We keep hearing from shops that weld tanks and pressure vessels. Their work is too big to bring to a robot cell, so I want a ride-on cart that takes a welding robot to the job. One person drives it through the halls, parks beside the shell, gets off and sets it welding. Plan on 60 a year at about $55,000 each to build.

Their gates are 1.8 m wide, the bays give 8 m to turn round in, and the floors are level concrete with one 5 % ramp, 10 m long. I want 12 km/h on the level and 5 km a shift away from any socket, with no exhaust. Their crane limits us to 1.6 t. Floors can fall 50 mm over the length of a cart, and the torch shouldn't wander by more than the 1.2 mm wire while it welds. At the job there's a 380 V three-phase, 63 A socket with 26.8 kW allowed. The cart carries a 500 A MIG set, a standard 300 mm wire spool and a 40 litre gas cylinder, 219 mm across. The robot takes 8 kg at its flange. It must hold the torch square to an upright shell from 0.5 to 2.5 m above the floor, with the shell half a metre off the cart's widest point, on either side.

The seat has to take 1,000 N, and so does wherever someone stands to get at the welding set. The robot must not move while anybody is in the seat. We're a sheet-metal and machining shop: tooling has to pay for itself on sixty carts a year, and we only have a few fitters, so nothing that needs long hand-fitting.

**Design reasoning**

## What the halls and the shell ask for

With its driver the cart weighs up to 1.5 t. At an assumed rolling resistance of 2 % it needs 294 N on the level and 1,030 N on the ramp. A shift's 5 km takes 294 N × 5,000 m = 0.4 kWh.

The reach case is a seam 2.5 m up, half a metre beyond the gas cylinder, with the torch level. The tip is then 1,388 mm from the slewing axis.

## Arm in front, driver in the middle, welding set behind

| Choice | Taken | Alternative | Why it loses |
|---|---|---|---|
| Arm's place | Over the front axle | Mid-cart | The seat's head rest, higher than the arm's shoulder, would stand in its swing |
| Stance | Four legs | Weld on the tyres | The stretched arm's 600 N m on a 1.17 m track shifts 260 N per tyre. At an assumed 200 N/mm the tip, 2.1 m out, sinks 4.6 mm |
| Leg drive | Hydraulic | Four electric screws | Four motors and gearboxes against one pump |
| Battery | AGM, 136 kg | Lithium | Dearer, and the mass limit doesn't need the saving |
| Arm links | Sand cast | Milled from solid | The upper arm alone starts as a 47 kg billet |

The price aim settles the last two rows.

The gas cylinder stands outboard, just behind the battery box. It makes the cart 1,558 mm wide, which the gate allows, and keeps the tail short.

Two 8 mm side plates, 344 mm apart inside, form the spine. The arm's M16 bolts lie 27 mm inside them, on a 20 mm top plate. J2's peak of 1,860 N m pulls each of two bolts with 3.2 kN (1,860 / 0.29 / 2), or one with 4.5 kN when the arm points over a corner of its foot (1,860 / 0.41).

## Standing still

Each 50 mm cylinder pushes 19.6 kN at 100 bar. If two diagonal legs carry the whole cart, each bears 6.9 kN. On the 425 mm overhang of the rear 100 × 60 × 4 beam that gives 96 MPa, against a yield of 235. All four legs at 15 mm/s need 1.2 kW, so the power pack is 1.5 kW. The legs extend 80 mm below the tyres. The front pair stands inboard, clear of the steered tyres.

## Moving 1.5 tonnes

A 2.2 kW motor and a 20:1 transaxle turn 530 mm tyres at 150 rpm, which is 15 km/h. The controller caps the motor at 2,400 of its 3,000 rpm, and so the cart at 12 km/h. Four 12 V, 120 Ah batteries hold 5.8 kWh. Current sizes them, not range: the controller's 275 A peak is already 2.3 times their capacity per hour. While the arm has power the charger is off, and the 24 V side draws up to 10 A: 80 Ah in 8 h, which leaves 40 for driving. The 5 km take 8 Ah before losses (0.4 kWh / 48 V).

The front axle is an 80 × 80 × 5 tube in S355. Half the weight on it gives 45 MPa at the side plates. The kingpin lugs are weaker: 158 MPa if the upper one takes a wheel's load alone (3,680 N × 90 mm / 2,100 mm³). With a yield of 355, a bump may double that. A rack steers the wheels about 33° outside and 43° inside.

The foot brake works on the rear wheels only. A 500 N push gives 88 bar and an estimated 2.8 m/s².

## An arm that reaches past the gas cylinder

The shoulder is 1,210 mm up and 75 mm out. With the torch level, the wrist centre must be 1,479 mm from it. An upper arm of 700 mm and a forearm of 900 mm, offset by 195 mm, reach 1,621 mm.

Link masses are estimates: upper arm 16 kg, elbow 28, forearm 8, wrist 3. The wire feeder behind the elbow weighs 4.4 kg. The 8 kg tool has its centre 100 mm ahead of the flange.

| Axis | Needs | Drive gives, rated / peak |
|---|---|---|
| J1 | 550 N m: 75 kg m², full speed in 0.5 s | 305 / 920 N m |
| J2 | 555 N m: 9.81 × (16×0.35 + 28×0.70 + 8×1.30 + 3×1.60 + 8×1.78 + 4.4×0.44) | 620 / 1,860 N m |
| J3 | 158 N m: 9.81 × (8×0.6 + 3×0.9 + 8×1.08) | 310 / 930 N m |
| J4 | 14 N m, wrist bent square | 39 / 98 N m |
| J5 | 14 N m: 78.5 N × 0.175 m | 17 / 50 N m |
| J6 | 4 N m, tool 50 mm off axis | 10 / 30 N m |
| Rear wheels | 78 N m level, 273 on the ramp | 130 / 400 N m |
| Steering rack | 3.6 kN standing, at an assumed 250 N m per kingpin; 7.0 at full lock, where the inner lever is short | 4 / 8 kN |
| Each leg | 6.9 kN | 19 kN |
| Wire feed | 100 N assumed | 250 N: 5 N m on a 20 mm radius |

J1 to J3 use bought cycloidal reducers with their own main bearings, rated at 490, 784 and 412 N m. Each link sits on its reducer's spigot, and a diamond pin clocks it, so the fitters have nothing to align there. J2 holds the arm without a balancer.

J4 is a frameless motor with a hollow strain wave reducer. J5 and J6 use small motors and hypoid gears. Each hypoid pinion runs in its own pair of angular contact bearings, which keeps thrust out of the motor.

## Leads that twist with the arm

A torch cable outside the wrist would swing against the shell, so it runs inside. The 16 mm cable passes an 18 mm liner in the wrist. A loose turn in the forearm pays out what J5 draws. The cable limits J5 to 120° each way.

The leads for J2 and beyond rise through a 50 mm pipe in J1. Those for the elbow and beyond follow the upper arm in a clamped sleeve. At J4 a steel guard tube keeps the cables off the spinning shaft.

The feeder, wire outlet, bundle coupling and torch are insulated from the arm, so welding current stays out of its bearings. Grommets line the holes for hoses and leads in the side plates.

## Sixty a year: pieces and processes

| Pieces | Material | Process | What it asks of the shape |
|---|---|---|---|
| Frame plates, tubes | Mild steel S235; front axle and kingpin lugs S355 | Laser, saw, weld | Tubes slot into the plates; vents in closed tubes |
| Panels, cabinets | S235, mostly 2 to 4 mm | Laser, press brake | Clinch nuts where sheet is too thin to tap; pedestal skirt in halves to clear the ram |
| Knuckles, stub axles | S355 | Mill, turn | Knuckle bored for its bushes after welding |
| Hubs, kingpins | C45 | Turn | Hub bored from both ends |
| Arm base | Cast iron | Sand cast, mill | Open below for its core; it doesn't move with the arm, so its mass costs no joint torque |
| Turret, upper arm, elbow, forearm | Aluminium A356 | Sand cast, mill | 1.5° draft, 3 mm stock on machined faces |
| Wrist pieces | 6061-T6, C45 | Turn, mill | Screw circles drilled in jigs |
| Shoulder and elbow covers, feeder insulator, clamp holder | PA12 | Nylon powder printing | No mould to pay for |

Motors, reducers, bearings, transaxle, rack, cylinders, seat, welding set and all controls but one output board are bought. The J4 reducer must be ordered with a 4 mm high output spigot, as its hub needs that pilot.

## Building it and getting back in

1. Weld the frame, then fit the rear axle, steering, hubs and legs.
2. Fit the power pack and controllers, then the controller case, rack and cabinets.
3. Add covers, mudguards, footwell, seat, console and batteries.
4. Fit the gas holder, wheels, tail platform with its clamp holder, welding set and gas cylinder.
5. Build the arm aside and crane it on as one unit.

The J1 motor drops out through a 160 mm hole under the arm. Robot electronics come out through two rear hatches, once the welding set, 158 mm behind them, is lifted off. Hydraulic oil is filled under the spine cover.

## Check against the brief

| Target | Verdict |
|---|---|
| 1.8 m gate | Met: 1,558 mm, mains and return leads stowed |
| Turn in 8 m | Met: about 6.9 m over the front mudguard, arm drawn in |
| 12 km/h, level | Met: geared for 15 km/h, capped at 12 |
| 5 % ramp, 10 m | Met on peak torque, 273 of 400 N m; motor heating to be worked out for repeated climbs and to be tested |
| 5 km, no exhaust | Met: 0.4 kWh at the wheels from the 1.9 kWh that a shift's welding leaves (40 Ah × 48 V) |
| 1.6 t | Met on the rated 1,400 kg; to be weighed |
| 50 mm floor fall | Met: 80 mm of leg travel below the tyres, which leaves 30 to lift them clear |
| Torch within 1.2 mm | To be tested on the legs, once the give of arm, frame and legs is worked out, and how far the legs sink as their oil cools |
| 380 V, 63 A, 26.8 kW | Rated at 26.8 kW; with the charger on, the full currents would add up to 28.6 kVA, so a relay beside the twin contactor cuts the charger off while the set and the arm have power; that leaves 41 A and 27.0 kVA (28.6 − 0.23 × 7), whose real power in heavy welding is to be tested, and the set's current capped if it passes 26.8 kW |
| MIG set, spool, gas cylinder | Met: each has its own mount, with a spindle for 300 × 103 spools and straps for 219 mm |
| 8 kg at the flange | To be tested: holding it is within the rated torques on estimated masses, but J2 has 10 % in hand at most, before the leads along the arm are counted; if the weighed arm uses that up, J2 needs a larger motor, which its reducer allows |
| Seam 0.5 to 2.5 m | Top met on both sides, 1,479 of 1,621 mm at most; at the bottom left the wrist passes the mudguard by about 30 mm, to be tested, and the mudguard cut back if it touches; at the bottom right it stands 217 mm farther out |
| Seat, 1,000 N | Met: 44 MPa in the seat plate's two 42 mm flanges, which yield at 235 |
| Standing place, 1,000 N | Met: 105 MPa in one tail post, with the load over it 20 mm from the rear edge and half the welding set (370 + 49 N m on 4,000 mm³); even with half its width lost to bolt holes it would see 210 of 235 |
| No robot motion with the seat taken | Two-channel seat switch into the safety unit; to be tested |
| No long hand-fitting | To be tested: pins place the large arm links, but front hubs and wrist gears are shimmed one by one, and the hours for that are still to be worked out |
| $55,000, tooling for 60 a year | Not costed; AGM batteries, sand castings, folded sheet and bought drives serve it, but bought units, patterns and hours must be priced before release |

Two hazards stay open: braking on dust and trailing leads. Only the rear wheels brake, and a hard stop needs a grip of 0.57 (2.8 / 9.81 / 0.5), and more as weight shifts forward, so dusty floors lengthen it. So the traction controller is set to cap the cart at 12 km/h before it leaves the shop: from there a stop in the same distance needs a grip of 0.37 on the level (2.8 / 9.81 / 0.5 × (12 / 15)²) and 0.47 down the ramp (0.37 + 0.05 / 0.5), both before the weight shifts, still to be tested on dust. If the tyres slide there, the cap must come down or the front hubs get brakes. The traction drive suits level halls: beyond about 1 % it works above its continuous rating. The return clamp must be picked off the floor before driving. Forgotten, it would drag its lead through the hall, so a holder for it stands at the tail platform's left edge, and a sensor there keeps the traction off while the holder is empty. The holder is plastic, or the clamp would join the frame to the welding circuit. The lead itself has no such lock, nor has the mains lead: the driver must hang both over the guard rail. Each needs a switched hook there that holds the traction off, which isn't in the model yet.

design.py (build123d, millimetres) builds the pieces and their assembly, and ends with product, the parts list, where each made piece names the folder of its shop programs. Its other words: bodies: what moves as one, the first standing still; joins: how the copies of a body hold; joints: a tree, each at 0 in the pose drawn; stops: copies that meet at the end of a range; loops: pins that close a linkage; couples: gears, screws, belts and cables; rolls: how it runs on the floor; springs: their two ends; cables: drawn only; order: each copy with the way it comes from, and how far; show: about six seconds of the product at work; along: threaded on before the wire is fixed; carries: the load of its use; yearly: how many are made in a year; spec: the ratings, loads, sizes and flows of such a product; drives: what moves each axis; tools: tool points with their payload; tolerances: datums, sizes and fits that matter, by piece. Part 1 of 8:

FILE: design.py
"""Ride-on mobile welding robot: a four-wheeled battery cart with a six-axis hollow-wrist arm.

x points to the cart's right, y forward, z up; the origin lies on the floor under the rear axle.
Round and repeated pieces are built about their own axis, body panels in the frame of the cart,
and castings in the frame of their link.
"""

import functools
import math
from bisect import bisect
from collections import namedtuple
from itertools import accumulate

from build123d import *


# ======================================================================== ways to write places and outlines
HERE = Location()
FACING = {"+X": Rot(0, 90, 0), "-X": Rot(0, -90, 0), "+Y": Rot(-90, 0, 0), "-Y": Rot(90, 0, 0), "+Z": HERE, "-Z": Rot(180, 0, 0)}  # turns z that way
SIDES = ((1, -1, "-X", "left"), (2, 1, "+X", "right"))  # copy number, sign of x, outward way, name


def point(axis, at, u, v):
    return {"X": (at, u, v), "Y": (u, at, v), "Z": (u, v, at)}[axis]


def spot(frame, x=0, y=0, z=0):
    return [round(v, 4) for v in (frame * Pos(x, y, z)).position]


def direction(way, frame=HERE):
    return [round(v, 6) for v in Plane(frame * FACING[way]).z_dir]


def rect(u0, u1, v0, v1, r=0):
    return [(u0, v0, r), (u1, v0, r), (u1, v1, r), (u0, v1, r)]


def square(w, h, r=0, centre=(0, 0)):
    return rect(centre[0] - w / 2, centre[0] + w / 2, centre[1] - h / 2, centre[1] + h / 2, r)


def ring(pcd, count, start=0, centre=(0, 0)):
    angles = [math.radians(start + 360 * k / count) for k in range(count)]
    return [(centre[0] + pcd / 2 * math.cos(a), centre[1] + pcd / 2 * math.sin(a)) for a in angles]


def hexagon(flats):
    return ring(flats / math.cos(math.pi / 6), 6)


def corners_of(u, v, centre=(0, 0)):
    return [(centre[0] + a, centre[1] + b) for a in (-u, u) for b in (-v, v)]


def grid(u, v, du, dv, columns, rows):
    return [(u + i * du, v + j * dv) for i in range(columns) for j in range(rows)]


def turn_of(a, b, c):
    """1 where a line turns left at b, -1 where it turns right."""
    return math.copysign(1, (b[0] - a[0]) * (c[1] - b[1]) - (b[1] - a[1]) * (c[0] - b[0]))


def inset(corners, by, closed=True):
    """An outline moved to its left: inward, if it runs counter-clockwise."""
    left = lambda p, q: Vector(p[1] - q[1], q[0] - p[0]).normalized()
    out = []
    for k, (a, b, c) in enumerate(zip([corners[-1], *corners], corners, [*corners[1:], corners[0]])):
        first = left(a, b) if closed or k else left(b, c)
        second = left(b, c) if closed or k < len(corners) - 1 else first
        shift = (first + second) * (by / (1 + first.dot(second)))
        out.append((b[0] + shift.X, b[1] + shift.Y, max(b[2] - by * turn_of(a, b, c), 1) if len(b) > 2 and b[2] else 0))
    return out


# ======================================================================== standard sizes
PITCH = {3: 0.5, 4: 0.7, 5: 0.8, 6: 1, 8: 1.25, 10: 1.5, 12: 1.75, 16: 2, 20: 1.5}  # M20 has the fine pitch, for the kingpins and the wheel bearings
TAP_DRILL = {3: 2.5, 4: 3.3, 5: 4.2, 6: 5, 8: 6.8, 10: 8.5, 12: 10.2, 16: 14}
CLEARANCE = {3: 3.4, 4: 4.5, 5: 5.5, 6: 6.6, 8: 9, 10: 11, 12: 13.5, 16: 17.5}
COUNTERBORE = {3: 6.5, 4: 8, 5: 10, 6: 11, 8: 15, 10: 18, 12: 20}
STANDARD = {"Cap screw": "ISO4762", "Button screw": "ISO7380", "Wheel bolt": "ISO4017"}
HEADS = {  # thread: across, high, socket
    "Cap screw": {3: (5.5, 3, 2.5), 4: (7, 4, 3), 5: (8.5, 5, 4), 6: (10, 6, 5), 8: (13, 8, 6), 10: (16, 10, 8), 12: (18, 12, 10), 16: (24, 16, 14)},
    "Button screw": {3: (5.7, 1.65, 2), 4: (7.6, 2.2, 2.5), 5: (9.5, 2.75, 3), 6: (10.5, 3.3, 4), 8: (14, 4.4, 5)},
    "Wheel bolt": {12: (18, 7.5, 0)},
}
BUTTON = "Button screw"
DRAFT_ANGLE, STOCK, BLEND = 1.5, 3, 5  # of the castings
DRAFT = math.tan(math.radians(DRAFT_ANGLE))
TIGHT, SLIP, FLAT = 0.02, 0.04, 0.43  # interference of a bearing; play of a gear on its shaft; a driving flat's distance from the axis, in diameters
SEAT_PLAY = 0.02  # of a ring or pin that slides into its seat with retaining compound
PIN_LAND, PIN_RELIEF, PIN_PLAY = 2.2, 30, 0.02  # head of a diamond pin: width of its two lands, angle of its flats, play
SKIN, PANEL, HEAVY, BRACKET, PLATE = 2, 3, 4, 5, 6  # sheet thicknesses; cut edges are broken 0.3 by brush or tumbler, which is not drawn
THIN_SHEETS = {  # thinner than their screws are thick, so they get clinch nuts
    **dict.fromkeys(("Left outer wall", "Left back", "Screen panel", "Screen lid", "Right outer wall", "Right back", "Right front", "Cabinet door", "Controller hood"), SKIN),
    **dict.fromkeys(("Left inner wall", "Right inner wall", "Rack side", "Drive shelf", "Battery lid", "Welder plinth", "Footwell floor", "Side flap", "Cooler shelf"), PANEL),
    **dict.fromkeys(("Battery box", "Mudguard arm"), HEAVY), **dict.fromkeys(("Left floor", "Right floor", "Rack foot"), BRACKET),
}
CLINCH_NUT, GROMMET_WALL = {5: (6.4, 8.7, 2), 6: (8.7, 11, 4)}, 3  # thread: shank, across, high
EAR, EAR_T = 16, 3  # mounting ears of the electrical units
PLUG_D, PLUG_PITCH, PLUG_THREAD = 8, 1, 11  # port for a taper plug DIN 906 M8 x 1
CORD, GROOVE_W, GROOVE_DEPTH = 2, 2.8, 1.5  # O-rings, squeezed by a quarter

# ======================================================================== frame
WHEELBASE, TYRE_D, TYRE_W, HALF_TRACK = 1600, 530, 130, 585
AXLE_Z = TYRE_D / 2
SPINE_X, SPINE_T, SPINE_TOP, SPINE_LOW = 180, 8, 780, 170  # outer face of the side plates
INNER_X = SPINE_X - SPINE_T
TAIL_Y, NOSE_Y, SPINE_Y, PEDESTAL_Y = -350, 1830, 270, 1232
DECK_Z, DECK_X, DECK_Y = 570, 630, (-290, 265)
PEDESTAL_Z, PEDESTAL_T = 760, 20
RAIL_W, RAIL_H, RAIL_WALL, RAIL_Z = 60, 100, 4, 455  # box tube of the rails and beams
DECK_TUBE, DECK_TUBE_Y, DECK_TUBE_X = 60, 130, 480
AXLE_TUBE, AXLE_WALL, AXLE_TUBE_X, KINGPIN_X, KINGPIN_D, LUG_T = 80, 5, 410, 500, 25, 15
RACK_Y, RACK_Z, RACK_SEAT = 1460, 255, 300
PAD_T, SADDLE_Z, ARCH_Z = 15, 350, 365
REAR_LEG, FRONT_LEG, LEG_OFFSET = (605, -470), (365, 1300), 45  # the front legs stand clear of the tyres at full lock
LEG_BEAM_Z = RAIL_Z - RAIL_H
CROSS_TUBE, CROSS_TUBE_D, CAP_D = (1290, 630), 100, 150
SIDE_PLATE = [(TAIL_Y, ARCH_Z), (310, ARCH_Z, 20), (310, SPINE_LOW, 20), (RACK_Y - 60, SPINE_LOW, 10), (RACK_Y - 60, RACK_SEAT, 10), (RACK_Y + 60, RACK_SEAT, 10),
              (RACK_Y + 60, SPINE_LOW + 20, 10), (1700, SPINE_LOW + 20, 30), (NOSE_Y, 280), (NOSE_Y, PEDESTAL_Z - PEDESTAL_T), (PEDESTAL_Y, PEDESTAL_Z - PEDESTAL_T), (PEDESTAL_Y, SPINE_TOP, 5),
              (SPINE_Y, SPINE_TOP, 5), (SPINE_Y, DECK_Z - BRACKET), (TAIL_Y, DECK_Z - BRACKET)]
SWITCH_WINDOW = rect(595, 735, 640, 745, 10)
HOSE_HOLE, BATTERY_HOLE, CONSOLE_HOLE, LEG_HOSE_HOLE, LAMP_HOLE = (400, 600), (560, 345), (1140, 600), (1370, 350), (1750, 620)  # cable ways in the side plates
SIDE_HOLE_D, PORT_D, SERVICE_D = 50, 60, 160  # cable holes in the side plates and in the covers; the J1 motor's way out
BRAKE_HOLE, BRAKE_HOLE_D = (930, 250), 20  # for the brake hose
TRUNK_Z, TRUNK_D, RISER_Y = 680, 90, 1280  # cable way from the controller to the arm
TAIL_POST_X, TAIL_POST_W, TAIL_POST_T = 380, 60, 20
PINION_X, PINION_R = -60, 10
VENT_D, VENT_AT = 8, 40  # lets the air out of a tube that is welded shut
SLOT_PLAY = 0.2  # of a tube in the cut-out that it is welded into

# ======================================================================== running gear behind the wheels
RIM_D, TRIM_D, WHEEL_SEAT, WHEEL_DISC, WHEEL_PCD, HUB_PILOT = 330, 356, 20, 6, 100, 66  # 13 inch rim, 4 x M12 on 100
TRIM_WINDOW = [(52, -17, 14), (160, -40, 8), (160, 40, 8), (52, 17, 14)]
WHEEL_TURN = (-20, 20, -30, 30)
WHEELS = [Pos(s * HALF_TRACK, y, AXLE_Z) * FACING[out] * Rot(0, 0, turn) for (y, (_, s, out, _)), turn in zip([(y, side) for y in (0, WHEELBASE) for side in SIDES], WHEEL_TURN)]
WHEEL_BODIES = ["rear left wheel", "rear right wheel", "front left wheel", "front right wheel"]
KNUCKLES, KNUCKLE_BODIES = [Pos(s * KINGPIN_X, WHEELBASE, AXLE_Z) for s in (-1, 1)], ["left knuckle", "right knuckle"]
AXLE_RATIO, INPUT_Y, CASE_X = 20, 150, 60
TRACTION_MOTOR = Pos(CASE_X, INPUT_Y, AXLE_Z) * FACING["+X"]
KNUCKLE_W, KNUCKLE_H, BUSH_OD, BUSH_FLANGE = 60, 75.4, 32, 2  # leaves 0.6 of play between the welded lugs
STUB_SPIGOT, STUB_SOCKET, ARM_SLOT, BEARING_SHIM = 36, 9, 4, 1  # stub and steering arm are let into the knuckle before they are welded
DRUM_X, WHEEL_CYLINDER_Z = 562, 62
Taper = namedtuple("Taper", "bore outside width cup cone corner roller rollers lean apex reach")  # the catalogue's taper roller bearings 30207 and 30205
INNER_TAPER, OUTER_TAPER, RACE_ANGLE = Taper(35, 72, 18.25, 15, 17, 1.5, 8.7, 17, 11.931, -117.359, 129.395), Taper(25, 52, 16.25, 13, 15, 1, 6.3, 16, 11.921, -82.886, 93.196), 13.856
HUB_SEAL = (45, 72, 8)
INNER_BACK, OUTER_BACK = -35, 23.5  # the cones' back faces, from the wheel's middle
ARM_END, ARM_T, BALL_W = (28, RACK_Y - WHEELBASE), 12, 16  # the steering arm leans in by Ackermann's rule
ARM_TOP, RACK_END, RACK_TRAVEL = RACK_Z + 7, 270, 80
TIE_ROD = KINGPIN_X - ARM_END[0] - RACK_END
PINION, RACK_HALF = Pos(PINION_X, RACK_Y + 22, RACK_Z), 155
SPLINE, SPLINE_Z, PINION_HUB = (6, 16, 20, 4), (17, 43), 32  # ISO 14: splines, root, outside, width
LEGS = [Pos(s * x, y, 0) * Rot(0, 0, 90 - 90 * s) for x, y in (REAR_LEG, FRONT_LEG) for s in (-1, 1)]
LEG_BODIES = ["rear left leg", "rear right leg", "front left leg", "front right leg"]
LEG_D, LEG_BORE, LEG_ROD, LEG_LOW, LEG_TOP, LEG_UP, LEG_DOWN, PISTON_Z, FOOT_D, FOOT_H = 70, 50, 32, 180, 470, 120, 80, (285, 315), 130, 40
LEG_PORTS = (LEG_LOW + 40, LEG_TOP - 32)

# ======================================================================== body panels
GUARD_R, GUARD_LIP_R, GUARD_X, GUARD_W, GUARD_ARC, GUARD_TILT = 298, 268, 578, 180, 200, 12
FRONT_GUARD_R = 316  # 18 clear of the steered tyre's shoulder
GUARDS, FRONT_GUARDS = ([Pos(s * GUARD_X, y, AXLE_Z) * Rot(tilt, 0, 0) for s in (-1, 1)] for y, tilt in ((0, GUARD_TILT), (WHEELBASE, 0)))
GUARD_ARM_Z, GUARD_ARM_W, GUARD_ARM_H, LAMP_X = 600, 140, 45, 480
COVER_TOP, COVER_Y, SKIRT_Y, SKIRT_Z, SKIRT_H = 830, (275, 1228), 1425, 724, 88
NOSE_FACE = [(NOSE_Y + 4, 185), (1950, 230), (1950, 480), (NOSE_Y + 4, 550)]
NOSE_CORNER, NOSE_SIDE_Z = (345, 1850), (235, 420)
SHELF_Z, SHELF_Y, CLEANER = 770, (1520, 1715), (480, 1620)
CONSOLE_X, CONSOLE = -620, [(1365, 485), (1400, 560), (1355, 770), (1065, 715), (1065, 485)]
CONSOLE_SLOPE = math.degrees(math.atan2(CONSOLE[2][1] - CONSOLE[3][1], CONSOLE[2][0] - CONSOLE[3][0]))
CONSOLE_TOP = Pos(CONSOLE_X, *CONSOLE[3]) * Rot(CONSOLE_SLOPE, 0, 0)
CONSOLE_CONTROLS = grid(110, 240, 110, 0, 3, 1)  # joystick, stop button, key switch
KNEE_LEDGE, KNEE_DEPTH = 30, 185  # the console is open toward the seat for the driver's knees
POCKET, PENDANT = (-246, 1000, 1208, 640, 720), (46, 200, 170)  # side, back, front, floor and rim of the pendant's pocket; the pendant
BOX_Y, BOX_T = (500, 1240), HEAVY  # footwell and battery box
BOX_SCREWS, CLEAR_HOLE_D = [(y, z) for z in (250, 522) for y in (525, 850, 1215)], SIDE_HOLE_D + 16  # a wall's hole round a side plate's grommet
WELL_X, WELL_Z, WELL_LIP, WELL_TOP = -630, 155, 215, 445
PEDAL_AT, PEDAL_PIVOT, PEDAL_CRANK, PEDAL_ARM, PEDAL_SWING = Pos(-235, 1150, WELL_Z + PANEL), 55, 30, 150, 25
COOLER_X, COOLER_Y, COOLER_Z = -560, 305, 195
SEAT_Z, SEAT_Y, SEAT_X, SEAT_W, SEAT_POST, SEAT_POSTS = 548, (295, 890), -410, 420, 40, [(-595, 530), (-595, 790)]
SEAT_SCREWS = corners_of(110, 140, (SEAT_X, 700))
BATTERY_X, BATTERY_Z, BATTERY_TOP = 600, 190, 545
BATTERY, BATTERIES, POST_AT, POST_H = (330, 171, 220), [(385, sum(BOX_Y) / 2 + 180 * (k - 1.5)) for k in range(4)], (125, 45), 16
BATTERY_STRAP, BATTERY_STRAP_Z, FOAM_T = 40, BATTERY_Z + BATTERY[2] + 4, 6  # squeezes its foam by a third, and leaves less lift than the tray is deep
GAS_D, GAS_AT, GAS_Z, GAS_H, STRAP_Z, STRAP_D, POST, GAS_FLANGE_T = 219, (769.5, 385), 118, 1340, (1230, 145), 8, 60, 12
POST_X = GAS_AT[0] - GAS_D / 2 - SPINE_T - POST / 2
TAIL_X, TAIL_END, TAIL_Z, TAIL_RIM, BEARER_T = 410, -830, 222, 172, 12
TAIL_FRONT = TAIL_Y - RAIL_W - 2 * TAIL_POST_T
GUARD_RAIL_D, GUARD_RAIL_WALL, GUARD_RAIL_R, GUARD_RAIL_X, GUARD_RAIL_Y, GUARD_RAIL_H = 32, 2.5, 90, 360, -806, 220
PLINTH_Z, WELDER, WELDER_AT = 322, (576, 370, 545), (-60, -600)
CLAMP_AT = (-1150, 60)
HOLDER_Y, HOLDER_T, HOLDER_Z, TONGUE = -620, 12, (176, 360), (8, 48, 290)  # the return clamp's holder; thickness, reach and top of its tongue
CABINET_X = (450, 630)
RIGHT_CABINET = [(265, DECK_Z), (265, 605), (110, 890), (110, 1365), (-265, 1365), (-265, DECK_Z)]
DOORWAY = [(222, 620, 4), (76, 884, 4), (76, 1335, 4), (-232, 1335, 4), (-232, 620, 4)]
DOOR_HINGE_Z, DOOR_LOCK, BEACON = (700, 1275), (35, 975), (550, -77)
LEFT_CABINET = [(265, DECK_Z), (265, 600), (160, 800), (160, 900), (130, 900), (130, 1335), (-245, 1335), (-245, DECK_Z)]
LEFT_PANEL = [(248, 610, 4), (152, 795, 4), (152, 898, 4), (-238, 898, 4), (-238, 610, 4)]
LID = [(-529, 1335), (-595, 1335), (-630, 1300), (-630, 1103)]
SCREEN_X, SCREEN_TOP, MAIN_SWITCH, GLANDS, GLAND_D = -585, 1322, (-552, 1240), [(-566, 945), (-502, 945)], (40, 32)
BAFFLE_X, BAFFLE_Z = -610, 903  # keeps fingers and spatter that pass the vents off the switchgear
RACK_X, RACK_DEPTH, RACK_MID, RACK_TOP, RACK_SHELF, RACK_SCREW_Y, RACK_TIE_Z = CABINET_X[0] - PANEL, 375, -77.5, 1345, 1150, 140, 1240
CASE = [(235, DECK_Z + SKIN), (200, DECK_Z + SKIN), (200, 950), (-255, 950), (-255, DECK_Z + SKIN), (-285, DECK_Z + SKIN)]
BOARD, BOARD_T, BOARD_PLACE, BOARD_HOLES, STANDOFF, STANDOFF_D = (140, 90), 1.6, (-80, 1000), [(x, y) for x in (-64, 8, 64) for y in (-39, 39)], 12, 4.2
CASE_HALF, CABLE_PORT, PANEL_HOLE, HINGE_PIN = 365, (RACK_MID, 782), 22.3, 6.2
HATCH, HATCHES, HATCH_LAP = (256, 314), [(-198, 763), (198, 763)], 20  # the controller's units come out through these

# ======================================================================== arm
J1_Y, J2_OUT, J2_UP, UPPER_ARM, J3_OFFSET, FOREARM, WRIST = 1640, 75, 450, 700, 195, 900, 75
SLEW, LIFT, DIP, ROLL, BEND, TWIST = 33, 27, 75, -90, 0, 0
BASE = Pos(0, J1_Y, PEDESTAL_Z)  # the frames of the links: y along the link, x along a cross axis
TURRET = BASE * Rot(0, 0, SLEW)
UPPER = TURRET * Pos(0, J2_OUT, J2_UP) * Rot(LIFT, 0, 0)
ELBOW = UPPER * Pos(0, UPPER_ARM, 0) * Rot(-LIFT - DIP, 0, 0)
FORE = ELBOW * Pos(0, 0, J3_OFFSET) * Rot(0, ROLL, 0)
CHEEK = FORE * Pos(0, FOREARM, 0)
HAND = CHEEK * Rot(BEND, 0, 0)
FLANGE = HAND * Pos(0, WRIST, 0) * Rot(0, TWIST, 0)

Reducer = namedtuple("Reducer", "flange thick pilot nose height output bore case_pcd output_pcd spigot ratio")  # cycloidal reducers
J1_GEAR, J2_GEAR, J3_GEAR = Reducer(222, 20, 182, 22, 48, 150, 57, 203, 116, 78, 120), Reducer(222, 20, 182, 24, 50, 150, 30, 203, 108, 78, 121), Reducer(159, 16, 128, 20, 42, 104, 24, 144, 74, 44, 121)
OUTPUT_BOLTS, SPIGOT_H, LINK_DOWEL_L = {J1_GEAR: 6, J2_GEAR: 12, J3_GEAR: 8}, 5, 20  # each link sits on its reducer's spigot and is clocked by a diamond pin
J1_FIRST_STAGE, CENTRE_BEARING, PIPE_SEAL = 5, (65, 85, 10), (55, 68, 8)
Servo = namedtuple("Servo", "side body brake encoder pilot spigot shaft reach pcd flange")  # AC servo motors
BIG, MID, SMALL = Servo(130, 112, 36, 27, 110, 5, 22, 55, 145, 12), Servo(100, 102, 34, 24, 80, 4, 19, 40, 115, 10), Servo(40, 58, 26, 16, 30, 2.5, 8, 25, 46, 5)
J4_RATIO, J5_RATIO, J6_HYPOID, J6_BEVEL = 50, 50, 15, 2
SOCKET_D, SOCKET_BACK, SOCKET_END = 26, 30, 22  # angled M23 socket of the larger motors

FOOT_SIDE, FOOT_T, FOOT_BOLTS, BASE_H, BASE_DECK, BASE_WALL, PLUG_Y, PLUG_W, PLUG_H = 340, 24, 145, 232, 168, 8, -255, 190, 160
PLUG_WINDOW, PLUG_Z = (116, 132), 85  # width and height
FOOT_EDGE, TOOLING_HOLES, DOWEL_D = FOOT_SIDE / 2 - 2.5, corners_of(157, 60), 8  # the milled reference edge, and reamed holes in the foot
DOWELS, BASE_PIN_L, BASE_PIN_SEAT, BASE_PIN_SHANK = TOOLING_HOLES[::3], 40, 16, 6  # a round pin places the foot; a diamond pin, glued in down to its shoulder, clocks it
BASE_BODY = [(0, 286, 70), (BASE_DECK, 270, 76), (BASE_H + STOCK, 232, 112)]  # height, across, corner radius
J1_MOTOR_Y, GEAR_ROOM, PIPE_D, PIPE_BORE = -76, 40, 55, 50
PIPE_Z, CENTRE_SEAT_Z = BASE_DECK + 3, BASE_H - GEAR_ROOM - CENTRE_BEARING[2]
STOP_R, STOP_W, STOP_H = (135, 185), 20, 45  # J1's hard stop, met 1.5 degrees past each end of its range
NECK_Z, NECK_D, FLOOR_Z, FLOOR_X, J2_SEAT, RELIEF_X, HOOD_X, HOOD_WALL = BASE_H + J1_GEAR.height, 170, (298, 316), -182, 65, 14, -84, 10
TURRET_WALL = [(-90, FLOOR_Z[0], 6), (J2_OUT + 122, FLOOR_Z[0], 14), (J2_OUT + 122, J2_UP + 122, 120), (J2_OUT - 102, J2_UP + 122, 108)]
TURRET_RELIEF = [(-74, 314, 8), (184, 314, 8), (184, 405, 8), (142, 346, 20), (8, 346, 20), (-44, 430, 7)]  # keeps the wall even
ARM_X, ARM_HALF, ARM_WALL, HUB_FLOOR = J2_SEAT + J2_GEAR.height, 42, 6, 14  # inner face of the upper arm
ARM_MID = ARM_X + ARM_HALF + STOCK
ARM_ROWS = [(-104, -104, 104, -42, 42, 4), (16, -103, 104, -42, 42, 4), (110, -66, 100, -42, 42, 4), (220, -20, 102, -41, 41, 4), (340, 6, 112, -40, 40, 4), (465, 14, 114, -39, 39, 4),
            (565, -6, 106, -39, 39, 4), (632, -50, 92, -40, 40, 4), (UPPER_ARM - 14, -77, 79, -40, 40, 4), (UPPER_ARM + 78, -78, 78, -40, 40, 4)]
ARM_OUT, ARM_WINDOW = ARM_MID + ARM_HALF + STOCK, (570, 52)
HUBS = [(0, 170, 136, J2_GEAR), (UPPER_ARM, 128, 96, J3_GEAR)]  # place, boss, opening, reducer
CLAMP_BOSSES, CLAMP_BOSS_D, SLEEVE, CLAMP_H = [(235, 46), (480, 62)], 30, 44, 36  # for the sleeved cables along the upper arm
J3_SEAT, J3_MOTOR_X, ELBOW_X, ELBOW_BACK, ELBOW_TOP = ARM_X - J3_GEAR.height, 24, -70, -92, 118
ELBOW_SIDE = [(ELBOW_BACK, -88, 86), (48, -88, 70), (178, 110, 30), (178, 160, 8), (118, 160, 8), (108, ELBOW_TOP, 8), (ELBOW_BACK, ELBOW_TOP, 16)]
ELBOW_ROOM = [(-72, -70, 34), (42, -70, 34), (150, 98, 14), (-72, 98, 14)]
ELBOW_COVER_X, ELBOW_COVER_SCREWS = -146, [(-80, 60), (115, 28), (-10, -79), (60, 108)]
BARREL_D, BARREL_Y, STATOR_D, STATOR_Y, ROTOR_BORE = 144, (112, 185), 85, (127.5, 140.5), 51  # J4 inside
J4_OUT, J4_IN, J4_PLATE_Y, J4_CAP_Y = BARREL_Y[1] + 21, BARREL_Y[1] - 33.5, 102, 58
J4_LEADS, J4_LEADS_D, J3_LEADS, J3_LEADS_D = (0, 36.8), 6, (-48, -56), 25  # holes for the motors' leads
J4_PILOT, GUARD_TUBE_D, GUARD_TUBE_WALL = 3.5, 27, 1
ROOT_Y, ROOT_D, ROOT_BORE, HUB_END, TUBE_D, TUBE_WALL = 208, 112, 96, 214, 104, 5
ROOT_FLANGE, ROOT_T, ROOT_PCD, ROOT_SPOT, SPOT_W = 138, 12, 126, 115, 6  # the forearm's flange, and the groove that seats its screws
BULGE_Y, MOUTH_Y, CHEEK_X, CHEEK_R, COVER_X, POCKET_R, POCKET_X = 655, 810, 40, 54, 88, 43, 54
WRIST_MOTOR_X, WRIST_MOTOR_Z, WRIST_MOTOR_Y, CARRIER_L, CARRIER_X, WINDOW_X = 67, 21, 805, 52, 49, 45
CARRIER_HALF, CARRIER_LIP, CARRIER_SCREWS, CARRIER_DOWELS, CARRIER_DOWEL = 21, 11, (25, 44), [(37, -35), (37, 35)], (6, 14)  # along the carrier from the motors' flanges
CARRIER_POSITION = 0.02  # both dowels take the pinions' thrust, so each pair of holes is reamed in one set-up, within this zone
PINION_WAY, PINION_BEARING, PINION_SEATS, SHIM = 23, (12, 28, 8), (22, 44), 0.5
WRIST_D, WRIST_FLAT, WRIST_NOSE, FLANGE_D, HOLLOW = 76, 31, 56, 58, 22
WRIST_BACK, WRIST_WALL, WRIST_EAR_X, WRIST_EAR_BACK, BEVEL_TOE = 3, 3.5, 12.5, -24, 15  # the body begins ahead of the J5 axis, so that the torch cable bends in one arc
J5_RANGE = 120
TOOL_PCD, TOOL_RECESS, TOOL_PIN, TOOL_PIN_ANGLE, LINER_SEAL, INSULATOR_H = 46, (31.5, 5), (4, 10), 22.5, (21, 29, 4), 16
J5_RINGS, J6_RINGS = (40, 65, 10, 52), (30, 55, 10, 42.1)  # crossed roller bearings: bore, outside, width, pitch circle
LINER_SEAT, PIN_D, PIN_AT, J4_FLAT = 24, 3, 34, 24
CROSS_END, CROSS_ROOM = WRIST_MOTOR_X + 8, 0.5  # the cross shaft ends short of its ring gear's floor, so that the screw clamps the bearings
TRUNNION_SEAT, TRUNNION_TOP, INPUT_WAY = 26, CHEEK_X + 12.9, (28, 40, 30)  # in the wrist body; for the input gears of J1, J2 and J3
SPOOL_AT, SPOOL_D, SPOOL_W, SPOOL_BORE = (-12, 500), 300, 103, 51
SPINDLE_D, SPINDLE_END, SPOOL_SEAT = 50, 104, 12  # takes spools to ISO 544: 100 to 103 wide, bore 50.5 and more
SpringSize = namedtuple("SpringSize", "wire outside coils free fitted")
SPOOL_SPRING = SpringSize(2, 20, 4, 32, 20)  # presses with 84 N, and with 63 N on the narrowest spool
OUTLET, OUTLET_TILT = (-275, 610), 35
FEEDER_Z, FEEDER_Y, INSULATOR_T, INSULATOR_BUSH = 55, (-285, -125), 3, 10
FEEDER_SCREWS = corners_of(26, 55, (4, -203))

# ======================================================================== parts list

STEEL, S355, C45, ALU, A356, IRON, PA12 = "mild steel S235", "structural steel S355", "steel C45", "aluminium 6061-T6", "aluminium A356", "cast iron", "PA12"
YELLOW, GREY, BLACK, DARK, WHITE = "#ecd014 paint", "#8b9298 paint", "#18191b paint", "#2c2e34 paint", "#c9ccc6 paint"
ZINC, BRIGHT, PLASTIC, RUBBER = "zinc steel", "ground steel", "black plastic", "black rubber"

PIECES = {}  # name: its entry in the product
AT = {}  # name: the places of its copies
BODY = {}  # copy: the body that it moves with
Hole_ = namedtuple("Hole_", "place d depth tapped")  # place: the mouth, z pointing out of the piece
HOLES = {}  # copy: its screw holes, in the cart's frame
SCREW_SETS = []  # screws that go in together: their copies, the copies that they join, their way in
CLINCHED = {}  # copy of a thin sheet: the steps that press its nuts and studs in
GROMMETS = {}  # copy of a sheet: its grommets and their places
PORTS = {}  # piece: its grease plugs, with their places and the depths of their ways


def listed(name, entry, at, on):
    """Enters a piece and its copies in the parts list; gives the copies' names."""
    places = [at] if isinstance(at, Location) else list(at)
    PIECES.setdefault(name, entry)
    first = len(AT.setdefault(name, []))
    AT[name] += places
    names = [f"{name}-{first + k + 1}" for k in range(len(places))]
    BODY.update(zip(names, [on] * len(names) if isinstance(on, str) else on))
    return names


def made(name, material, finish, at=HERE, on="frame", **more):
    listed(name, {"folder": name.lower().replace(" ", "_"), "material": material, "finish": finish, **more}, at, on)
    return functools.cache


def bought(name, sold_as, finish, grams, at=HERE, on="frame", material="steel", **more):
    listed(name, {"bought": sold_as, "material": material, "finish": finish, "grams": grams, **more}, at, on)
    return functools.cache


def copy_of(name):
    return name if name in BODY else f"{name}-1"


def place_of(copy):
    name, _, number = copy_of(copy).rpartition("-")
    return AT[name][int(number) - 1]


def moves(way, travel, frame=HERE, aside=None):
    """A way in: straight along an axis, and before that by one move aside or a list of them, if something stands over it."""
    if aside:
        return {"path": [[travel * v for v in direction(way, frame)], *map(list, aside if isinstance(aside, list) else [aside])]}
    return {"from": direction(way, frame), "travel": travel}


def screws(size, way, seat, grip, centres, through, into, frame=HERE, sink=0, head="Cap screw", aside=None):
    """Screws whose heads bear at seat and face way; they pass grip of the copies in through and end in the thread of into, or in a clinch nut behind it."""
    d, length = map(int, size[1:].split("x"))
    through, into = [copy_of(c) for c in ([through] if isinstance(through, str) else through)], copy_of(into)
    places = [frame * Pos(point(way[1], seat, *c)) * FACING[way] for c in centres]
    for place in places:
        for copy in through:
            HOLES.setdefault(copy, []).append(Hole_(place, CLEARANCE[d], grip, False))
        if sink:
            HOLES[through[0]].append(Hole_(place * Pos(0, 0, sink), COUNTERBORE[d], sink, False))
        if t := THIN_SHEETS.get(into.rpartition("-")[0]):
            HOLES.setdefault(into, []).append(Hole_(place * Pos(0, 0, -grip), CLINCH_NUT[d][0], t, False))
            behind = place * Pos(0, 0, -grip - t) * FACING["-Z"]
            CLINCHED.setdefault(into, []).append({"put": listed(f"Clinch nut M{d}", {"bought": f"CLINCH M{d}"}, behind, BODY[into]), **moves("+Z", 10, behind)})
        else:
            HOLES.setdefault(into, []).append(Hole_(place * Pos(0, 0, -grip), d, math.ceil(length - grip + 1.5 * PITCH[d]), True))
    copies = listed(f"{head} {size}", {"bought": f"{STANDARD[head]} {size}"}, places, BODY[into])
    SCREW_SETS.append((copies, {*through, into}, moves(way, length + sink + 5, frame, aside)))


def grommet(sheet, d, t, way, face, centre, frame=HERE):
    """A cable hole in a sheet of thickness t, with the rubber ring that lines it; the sheet's face looks that way."""
    place = frame * Pos(point(way[1], face, *centre)) * FACING[way]
    HOLES.setdefault(copy_of(sheet), []).append(Hole_(place, d, t, False))
    entry = {"bought": f"rubber grommet for a {d} mm hole, {d} x {d - GROMMET_WALL * 2}, {t} mm panel", "material": "rubber", "finish": RUBBER, "grams": round(d * (t + 8) / 75), "flexible": True}
    GROMMETS.setdefault(copy_of(sheet), []).append((listed(f"Grommet {d}x{t}", entry, place, BODY[copy_of(sheet)])[0], place))


def grease_port(name, place, depth):
    """A way into a gear room, shut by a flush plug; z points out of the piece"""
    thread = {"male": True, "d": PLUG_D, "pitch": PLUG_PITCH, "from": [0, 0, 0], "to": [0, 0, -PLUG_D]}
    entry = {"bought": "taper screw plug DIN906 M8x1, steel, hexagon socket 4", "material": "steel", "finish": "blackened steel", "grams": 2.5, "threads": [thread]}
    PORTS.setdefault(name, []).append((listed("Grease plug", entry, place, BODY[copy_of(name)])[0], place, depth))


def ports_of(name):
    """Place and depth of a piece's grease ports, in its own frame."""
    return [(place_of(name).inverse() * place, depth) for _, place, depth in PORTS.get(name, [])]


def dowel(d, length, at, on):
    return listed(f"Dowel {d}x{length}", {"bought": f"ISO2338 {d}x{length}"}, at, on)


def diamond_pin(length, shank, at, on):
    """It is set with its x toward the round fit, so that it gives way along that line and bears only across it."""
    entry = {"bought": f"diamond locating pin {DOWEL_D} x {length}, hardened, shank {shank}, head g6", "material": "steel", "finish": BRIGHT, "grams": round(0.3 * length)}
    return listed(f"Diamond pin {DOWEL_D}x{length}", entry, at, on)


def o_ring(pilot, face, on):
    """The ring round a unit's pilot; it lies in a groove in the flange, whose face looks along z."""
    return listed(f"O-ring {pilot + 2}", {"bought": f"ORING {pilot + 2}x{CORD}"}, face * Pos(0, 0, CORD / 2 - GROOVE_DEPTH), on)[0]


def holes_of(name):
    """The screw holes of all copies of a piece, in its own frame."""
    found = {}
    for k, place in enumerate(AT[name]):
        for hole in HOLES.get(f"{name}-{k + 1}", []):
            own = place.inverse() * hole.place
            found[(*(round(v, 2) + 0 for v in (*own.position, *Plane(own).z_dir)), hole.d)] = hole._replace(place=own)
    return list(found.values())


def threads_of(name):
    return [{"male": False, "d": h.d, "pitch": PITCH[h.d], "from": spot(h.place), "to": spot(h.place, 0, 0, -h.depth)} for h in holes_of(name) if h.tapped]


# ======================================================================== features

ADD, CUT, KEEP = Mode.ADD, Mode.SUBTRACT, Mode.INTERSECT


def across(axis, at):
    """The sketch plane square to an axis; its coordinates are the other two, in the order x, y, z."""
    return {"X": Plane.YZ.offset(at), "Y": Plane.XZ.offset(-at), "Z": Plane.XY.offset(at)}[axis]


def outline(axis, at, corners):
    """A closed sketch through corners (u, v) or (u, v, radius)."""
    turns = []
    for a, b, c in zip([corners[-1], *corners], corners, [*corners[1:], corners[0]]):
        p, radius = Vector(b[:2]), b[2] if len(b) > 2 else 0
        back, on = (Vector(a[:2]) - p).normalized(), (Vector(c[:2]) - p).normalized()
        half = math.acos(max(-1, min(1, back.dot(on)))) / 2
        run = radius / math.tan(half)
        turns.append((p + back * run, p + (back + on).normalized() * (radius / math.sin(half) - radius), p + on * run) if radius else (p,))
    with BuildSketch(across(axis, at)) as sketch:
        with BuildLine():
            for turn, following in zip(turns, [*turns[1:], turns[0]]):
                if len(turn) == 3:
                    ThreePointArc(*turn)
                if (turn[-1] - following[0]).length > 1e-6:
                    Line(turn[-1], following[0])
        make_face()
    return sketch.sketch


def pull(sketch, axis, a, b, mode):
    extrude(sketch, amount=abs(b - a), dir=point(axis, math.copysign(1, b - a), 0, 0), mode=mode)


def slab(axis, a, b, corners, mode=ADD):
    """An outline, extruded along an axis from a to b."""
    pull(outline(axis, a, corners), axis, a, b, mode)


def block(x0, x1, y0, y1, z0, z1, mode=ADD):
    with Locations(((x0 + x1) / 2, (y0 + y1) / 2, (z0 + z1) / 2)):
        Box(abs(x1 - x0), abs(y1 - y0), abs(z1 - z0), mode=mode)


def rounds(axis, a, b, d, centres=((0, 0),), mode=ADD):
    with BuildSketch(across(axis, a)) as sketch:
        with Locations(*centres):
            Circle(d / 2)
    pull(sketch.sketch, axis, a, b, mode)


def bores(axis, a, b, d, centres=((0, 0),)):
    rounds(axis, a, b, d, centres, CUT)


def slots(axis, a, b, length, width, centres, angle=0, mode=CUT):
    with BuildSketch(across(axis, a)) as sketch:
        with Locations(*centres):
            SlotOverall(length, width, rotation=angle)
    pull(sketch.sketch, axis, a, b, mode)


def pads(axis, a, b, length, width, centres, mode=ADD):
    with BuildSketch(across(axis, a)) as sketch:
        with Locations(*centres):
            Rectangle(length, width)
    pull(sketch.sketch, axis, a, b, mode)


def revolved(profile, axis="Z", centre=(0, 0), mode=ADD):
    """A profile of (diameter, height) or (diameter, height, radius), turned about an axis."""
    section = outline("Y", 0, [(c[0] / 2, *c[1:]) for c in profile])
    revolve(section.moved(Pos(point(axis, 0, *centre)) * FACING[f"+{axis}"]), Axis(point(axis, 0, *centre), point(axis, 1, 0, 0)), mode=mode)


def turned(outside, inside=None, edge=0.5, **where):
    """A stepped round piece: rows (diameter, from, to) outside and in the bore, with a lead-in on every outer corner."""
    ring_ = [(d / 2, z) for d, *ends in outside for z in ends] + [(d / 2, z) for d, *ends in reversed(inside or [(0, outside[0][1], outside[-1][2])]) for z in reversed(ends)]
    profile = []
    for a, b, c in zip([ring_[-1], *ring_], ring_, [*ring_[1:], ring_[0]]):
        back, on = Vector(a) - Vector(b), Vector(c) - Vector(b)
        if edge and b[0] and on.cross(back).Z > 0 and min(back.length, on.length) > 2.5 * edge:
            profile += [Vector(b) + back.normalized() * edge, Vector(b) + on.normalized() * edge]
        else:
            profile.append(Vector(b))
    revolved([(2 * p.X, p.Y) for p in profile], **where)


def shaft_flat(d, a, b):
    """The driving flat on a motor's shaft."""
    block(FLAT * d, d, -d, d, a, b, CUT)


def flat_bore(d, a, b):
    """A gear's bore, which slides on such a shaft, so that no force goes through the motor's bearings."""
    with BuildSketch(Plane.XY.offset(a)) as sketch:
        Circle((d + SLIP) / 2)
        split(bisect_by=Plane.YZ.offset(FLAT * d + SLIP / 2), keep=Keep.BOTTOM)
    pull(sketch.sketch, "Z", a, b, CUT)


def folded(axis, a, b, line, t):
    """Sheet of thickness t on the left of a line, bent at its corners to an inner radius of t, from a to b along the axis."""
    turns = [0, *(turn_of(*three) for three in zip(line, line[1:], line[2:])), 0]
    near = [(*p, abs(s) * (2 * t if s > 0 else t)) for p, s in zip(line, turns)]
    far = [(*p[:2], abs(s) * (t if s > 0 else 2 * t)) for p, s in zip(inset(line, t, closed=False), turns)]
    slab(axis, a, b, near + far[::-1])


def tray(x0, x1, y0, y1, top, rim, t):
    """A sheet at the height top with all four edges folded down to rim."""
    folded("Y", y0 + 2 * t + 1, y1 - 2 * t - 1, [(x1, rim), (x1, top), (x0, top), (x0, rim)], t)
    folded("X", x0 + 2 * t + 1, x1 - 2 * t - 1, [(y1, rim), (y1, top), (y0, top), (y0, rim)], t)


def box_tube(axis, a, b, w, h, wall):
    slab(axis, a, b, square(w, h, 2 * wall))
    slab(axis, a, b, square(w - 2 * wall, h - 2 * wall, wall), CUT)


def tapered(axis, sections, mode=ADD):
    """A ruled body through outlines: rows (height, corners)."""
    loft([outline(axis, *row).face() for row in sections], ruled=True, mode=mode)


def drafted(axis, a, parting, b, corners, mode=ADD):
    """A cast body that has its outline at the parting and narrows toward a and b."""
    tapered(axis, [(at, inset(corners, abs(at - parting) * DRAFT)) for at in sorted({a, parting, b})], mode)


def cone(axis, a, b, d, centre=(0, 0), mode=ADD, sign=1):
    """A cast boss, d across at a, with draft toward b."""
    revolved([(0, a), (d, a), (d - sign * 2 * abs(b - a) * DRAFT, b), (0, b)], axis, centre, mode)


def edges_at(part, x):
    """The edges that lie in the plane across X at x."""
    return part.edges().filter_by(lambda e: all(abs((e @ t).X - x) < 0.01 for t in (0, 0.5, 1)))


def drill_point(d, floor):
    """The cone that a twist drill leaves under a hole's floor."""
    return Solid.make_cone(d / 2, 0, d / 2 / math.tan(math.radians(59)), Plane(floor * FACING["-Z"]))


def screw_holes(name):
    """Clearance holes, counterbores and threads for all the screws of a piece, and the holes of its grommets and grease plugs."""
    cutters = []
    for place, depth in ports_of(name):
        way, thread = (Solid.make_cylinder(d / 2, deep + 2, Plane(place * Pos(0, 0, -deep))) for d, deep in ((PLUG_D - PLUG_PITCH, depth), (PLUG_D, PLUG_THREAD)))
        cutters.append(way + thread + drill_point(PLUG_D - PLUG_PITCH, place * Pos(0, 0, -depth)))
    for hole in holes_of(name):
        cutters.append(Solid.make_cylinder(hole.d / 2, hole.depth, Plane(hole.place * Pos(0, 0, -hole.depth))))
        if hole.tapped:  # the tap drill runs on past the thread
            core, deep = TAP_DRILL[hole.d], hole.depth + 2 * PITCH[hole.d]
            cutters[-1] += Solid.make_cylinder(core / 2, deep, Plane(hole.place * Pos(0, 0, -deep)))
    add(cutters, mode=CUT)


def section(x, y0, y1, z0, z1, n, slope):
    """A link's outline across X at x: n is 2 for an ellipse and 6 for nearly square; both halves lean in from the parting by slope."""
    y, half, edges = (y0 + y1) / 2, (y1 - y0) / 2, []
    for high in (z1, z0):
        lean = min(slope * abs(high), 0.6 * half)
        turns = [k * math.pi / 400 for k in range(401)]
        rise = [abs(math.sin(t)) ** (2 / n) if 0 < k < 400 else 0 for k, t in enumerate(turns)]
        fine = [Vector(x, y + (half - lean * r) * math.copysign(abs(math.cos(t)) ** (2 / n), math.cos(t)), high * r) for t, r in zip(turns, rise)]
        run = [0, *accumulate((b - a).length for a, b in zip(fine, fine[1:]))]
        spots = [(bisect(run, s := run[-1] * k / 12) - 1, s) for k in range(1, 12)]
        points = [fine[0], *(fine[i] + (fine[i + 1] - fine[i]) * ((s - run[i]) / (run[i + 1] - run[i])) for i, s in spots), fine[-1]]
        ways = [Vector(0, -lean, way * high).normalized() * (run[-1] / 12) for way in (1, -1)]
        edges.append(Edge.make_spline(points, ways, parameters=list(range(13)), scale=False))
    return Wire(edges)


def barrel_end(row, depth):
    """Rows that close an end as a barrel about Z."""
    x, y0, y1, z0, z1, n = row
    y = (y0 + y1) / 2
    return [(x + depth * (1 - math.sqrt(1 - f * f)), y + (y0 - y) * f, y + (y1 - y) * f, z0 * (high := 1 - (1 - f) ** 4 * 1.3), z1 * high, n)
            for f in (0.12, 0.2, 0.3, 0.4, 0.5, 0.6, 0.7, 0.8, 0.87, 0.93, 0.97, 0.99, 1)]


def even(rows, count=40):
    """Rows at even steps, on curves that pass through the given ones and never overshoot them."""
    steps = [math.hypot(b[0] - a[0], max(abs(v - u) for u, v in zip(a[1:5], b[1:5]))) for a, b in zip(rows, rows[1:])]
    rates = [[(v - u) / h for u, v in zip(a, b)] for a, b, h in zip(rows, rows[1:], steps)]
    slopes = [rates[0], *([2 * p * q / (p + q) if p * q > 0 else 0 for p, q in zip(a, b)] for a, b in zip(rates, rates[1:])), rates[-1]]
    out = []
    for i in range(count):
        s, k = i * sum(steps) / (count - 1), 0
        while k < len(steps) - 1 and s > steps[k]:
            s, k = s - steps[k], k + 1
        t, h = s / steps[k], steps[k]
        out.append([(1 + 2 * t) * (1 - t) ** 2 * a + t * (1 - t) ** 2 * h * p + t * t * (3 - 2 * t) * b + t * t * (t - 1) * h * q for a, b, p, q in zip(rows[k], rows[k + 1], slopes[k], slopes[k + 1])])
    return out


def sculpted(rows, start, end, at, wall=0):
    """A smooth link through rows (x, y0, y1, z0, z1, n) with barrel ends of radius start and end; with wall, the room inside it."""
    near = lambda rows, k: (rows[max(k - 1, 0)], rows[min(k + 1, len(rows) - 1)])
    slope = lambda rows, k, i: (near(rows, k)[1][i] - near(rows, k)[0][i]) / (near(rows, k)[1][0] - near(rows, k)[0][0])
    rows = [(r[0], *(r[i] + wall * math.hypot(1, slope(rows, k, i)) * (1 if i % 2 else -1) for i in range(1, 5)), r[5]) for k, r in enumerate(rows)]
    rows = even([*barrel_end((rows[0][0] + wall, *rows[0][1:]), start - wall), *rows[1:-1], *barrel_end((rows[-1][0] - wall, *rows[-1][1:]), wall - end)[::-1]])
    steep = [min(math.hypot(1, max(abs(slope(rows, k, 1)), abs(slope(rows, k, 2)))), 4) for k in range(len(rows))]
    return Solid.make_loft([at * section(*r, DRAFT * s) for r, s in zip(rows, steep)])


def ball_ring(bore, outer, width, inner):
    """One ring of a small rolling bearing, standing on z = 0."""
    turned([(bore + 0.32 * (outer - bore) if inner else outer, 0, width)], [(bore if inner else bore + 0.34 * (outer - bore), 0, width)], 0 if inner else 0.3)


def ring_groove(pilot, a, b):
    middle = pilot + 2 + CORD
    turned([(middle + GROOVE_W, a, b)], [(middle - GROOVE_W, a, b)], 0, mode=CUT)


def crossed_roller_ring(bore, outer, width, pitch, inner):
    """One ring of a crossed roller bearing with a split outer ring; the rollers are a ridge on the inner one."""
    mid, h, c = width / 2, 2.687, width / 20
    if inner:
        revolved([(bore, c), (bore + 2 * c, 0), (pitch - 0.5, 0), (pitch - 0.5, mid - h), (pitch, mid - h), (pitch + 2 * h, mid), (pitch, mid + h), (pitch - 0.5, mid + h), (pitch - 0.5, width), (bore + 2 * c, width), (bore, width - c)])
    else:
        revolved([(pitch + 0.5, 0), (outer - 2 * c, 0), (outer, c), (outer, mid - 0.2), (outer - 0.8, mid - 0.2), (outer - 0.8, mid + 0.2), (outer, mid + 0.2), (outer, width - c), (outer - 2 * c, width),
                  (pitch + 0.5, width), (pitch + 0.5, mid + h), (pitch + 0.5 + 2 * h, mid), (pitch + 0.5, mid - h)])


def cased(w, d, h, r=3):
    """An electrical unit standing on z = 0, with a mounting ear at each end of its width."""
    slab("Z", 0, h, square(w, d, r))
    slab("Z", 0, EAR_T, square(w + 2 * EAR, d - 2 * r - 2))


def eared(copy, w, d, into, size="M5x8"):
    """The screws of such a unit: two on a light one, four on a heavy one."""
    x, y = (w + EAR) / 2, d / 2 - 14
    screws(size, "+Z", EAR_T, EAR_T, [(-x, 0), (x, 0)] if d < 150 else corners_of(x, y), copy, into, place_of(copy))


@functools.cache
def make_clinch_nut(d):
    shank, wide, high = CLINCH_NUT[d]
    with BuildPart() as part:
        turned([(shank, -0.9, 0), (wide, 0, high)], [(d, -0.9, high)], 0)
    return part.part


@functools.cache
def make_grommet(d, t):
    lip, wide = 2.2, min(d + 8, 1.15 * d + 1)
    with BuildPart() as part:
        turned([(wide, -t - lip, -t), (d, -t, 0), (wide, 0, lip)], [(d - GROMMET_WALL * 2, -t - lip, lip)], 0.8)
    return part.part


@functools.cache
def make_grease_plug():
    with BuildPart() as part:
        turned([(PLUG_D, -PLUG_D, 0)])
        slab("Z", -4, 0, hexagon(4), CUT)
    return part.part


@functools.cache
def make_o_ring(bore):
    with BuildPart() as part:
        Torus((bore + CORD) / 2, CORD / 2)
    return part.part


@functools.cache
def make_dowel(d, length):
    with BuildPart() as part:
        turned([(d, 0, length)], edge=d / 10)
    return part.part


@functools.cache
def make_diamond_pin(length, shank, seat):
    with BuildPart() as part:
        turned([(shank, 0, seat), (DOWEL_D - PIN_PLAY, seat, length)])
        land = math.sqrt(DOWEL_D ** 2 - PIN_LAND ** 2) / 2
        waist = PIN_LAND / 2 + land * math.tan(math.radians(PIN_RELIEF))
        for s in (-1, 1):
            slab("Z", seat, length, [(s * waist, 0), (s * PIN_LAND / 2, land), (s * DOWEL_D, land), (s * DOWEL_D, -land), (s * PIN_LAND / 2, -land)], CUT)
    return part.part


@functools.cache
def make_screw(head, d, length):
    wide, high, socket = HEADS[head][d]
    with BuildPart() as part:
        tip = min(0.12 * d, 0.6)
        crown = {"Cap screw": [(wide, 0.9 * high), (wide - 0.2 * high, high)], "Button screw": [(wide, 0.15 * high), (0.85 * wide, 0.55 * high), (0.5 * wide, high)], "Wheel bolt": [(wide, high)]}[head]
        revolved([(0, -length), (d - 2 * tip, -length), (d, tip - length), (d, 0), (wide, 0), *crown, (0, high)])
        if socket:
            slab("Z", high, 0.45 * high, hexagon(socket), CUT)
        else:
            slab("Z", 0, high, hexagon(wide))
    return part.part


# ======================================================================== frame: one weldment where the panels cover it


@made("Side plate", STEEL, GREY, [Pos(-SPINE_X, 0, 0), Pos(INNER_X, 0, 0)])
def make_side_plate():
    with BuildPart() as part:
        slab("X", 0, SPINE_T, SIDE_PLATE)
        slab("X", 0, SPINE_T, SWITCH_WINDOW, CUT)
        slab("X", 0, SPINE_T, square(AXLE_TUBE + SLOT_PLAY, AXLE_TUBE + SLOT_PLAY, 10, (WHEELBASE, AXLE_Z)), CUT)
        slab("X", 0, SPINE_T, square(RAIL_W + SLOT_PLAY, RAIL_H + SLOT_PLAY, 2 * RAIL_WALL, (FRONT_LEG[1], LEG_BEAM_Z)), CUT)
        pads("X", 0, SPINE_T, DECK_TUBE + SLOT_PLAY, DECK_TUBE, [(y, DECK_Z - BRACKET - DECK_TUBE / 2) for y in (-DECK_TUBE_Y, DECK_TUBE_Y)], CUT)
        bores("X", 0, SPINE_T, CROSS_TUBE_D + SLOT_PLAY, [CROSS_TUBE])
        screw_holes("Side plate")
    return part.part


for k, s, *_ in SIDES:
    for hole in (HOSE_HOLE, BATTERY_HOLE, LEG_HOSE_HOLE, LAMP_HOLE, *([CONSOLE_HOLE] if s < 0 else [])):
        grommet(f"Side plate-{k}", SIDE_HOLE_D, SPINE_T, "+X", s * (SPINE_X - SPINE_T / 2) + SPINE_T / 2, hole)
grommet("Side plate-1", BRAKE_HOLE_D, SPINE_T, "+X", -INNER_X, BRAKE_HOLE)


@made("Rail", STEEL, GREY, [Pos(s * (INNER_X - RAIL_W / 2), TAIL_Y, RAIL_Z) for s in (-1, 1)])
def make_rail():
    with BuildPart() as part:
        box_tube("Y", 0, NOSE_Y - SPINE_T - TAIL_Y, RAIL_W, RAIL_H, RAIL_WALL)
        screw_holes("Rail")
    return part.part

@made("Rear beam", STEEL, GREY, Pos(0, TAIL_Y - RAIL_W / 2, RAIL_Z))
def make_rear_beam():
    with BuildPart() as part:
        half = REAR_LEG[0] - LEG_OFFSET - PAD_T
        box_tube("X", -half, half, RAIL_W, RAIL_H, RAIL_WALL)
        bores("Z", -RAIL_H / 2, 0, VENT_D)
    return part.part


@made("Leg beam", STEEL, GREY, Pos(0, FRONT_LEG[1], LEG_BEAM_Z))
def make_leg_beam():
    with BuildPart() as part:
        half = FRONT_LEG[0] - LEG_OFFSET - PAD_T
        box_tube("X", -half, half, RAIL_W, RAIL_H, RAIL_WALL)
        bores("Z", -RAIL_H / 2, 0, VENT_D)
    return part.part


@made("Deck tube", STEEL, GREY, [Pos(0, y, DECK_Z - BRACKET - DECK_TUBE / 2) for y in (-DECK_TUBE_Y, DECK_TUBE_Y)])
def make_deck_tube():
    with BuildPart() as part:
        box_tube("X", -DECK_TUBE_X, DECK_TUBE_X, DECK_TUBE, DECK_TUBE, RAIL_WALL)
        bores("Z", -DECK_TUBE / 2, 0, VENT_D)
    return part.part


@made("Front axle", S355, GREY, Pos(0, WHEELBASE, AXLE_Z))
def make_front_axle():
    with BuildPart() as part:
        box_tube("X", -AXLE_TUBE_X, AXLE_TUBE_X, AXLE_TUBE, AXLE_TUBE, AXLE_WALL)
    return part.part


@made("Kingpin lug", S355, GREY, [Pos(s * KINGPIN_X, WHEELBASE, z) * Rot(0, 0, 90 - 90 * s) for s in (-1, 1) for z in (AXLE_Z - AXLE_TUBE / 2 - LUG_T, AXLE_Z + AXLE_TUBE / 2)])
def make_kingpin_lug():
    with BuildPart() as part:
        slab("Z", 0, LUG_T, [(-170, -28, 8), (28, -28, 28), (28, 28, 28), (-170, 28, 8)])
        bores("Z", 0, LUG_T, KINGPIN_D)
    return part.part


@made("Cross tube", STEEL, GREY, Pos(0, *CROSS_TUBE))
def make_cross_tube():
    with BuildPart() as part:
        turned([(CROSS_TUBE_D, -SPINE_X, SPINE_X)], [(CROSS_TUBE_D - 2 * AXLE_WALL, -SPINE_X, SPINE_X)], 0, axis="X")
    return part.part


@made("Belly plate", STEEL, GREY, Pos(0, 0, SPINE_LOW + 10))
def make_belly_plate():
    with BuildPart() as part:
        slab("Z", 0, SPINE_T, rect(-INNER_X, INNER_X, 360, 1250))
        screw_holes("Belly plate")
    return part.part


@made("Rack plate", STEEL, GREY, Pos(0, RACK_Y, RACK_SEAT))
def make_rack_plate():
    with BuildPart() as part:
        slab("Z", 0, SPINE_T, rect(-INNER_X, INNER_X, -70, 90))
        bores("Z", 0, SPINE_T, 110, [(PINION_X, 22)])
        screw_holes("Rack plate")
    return part.part
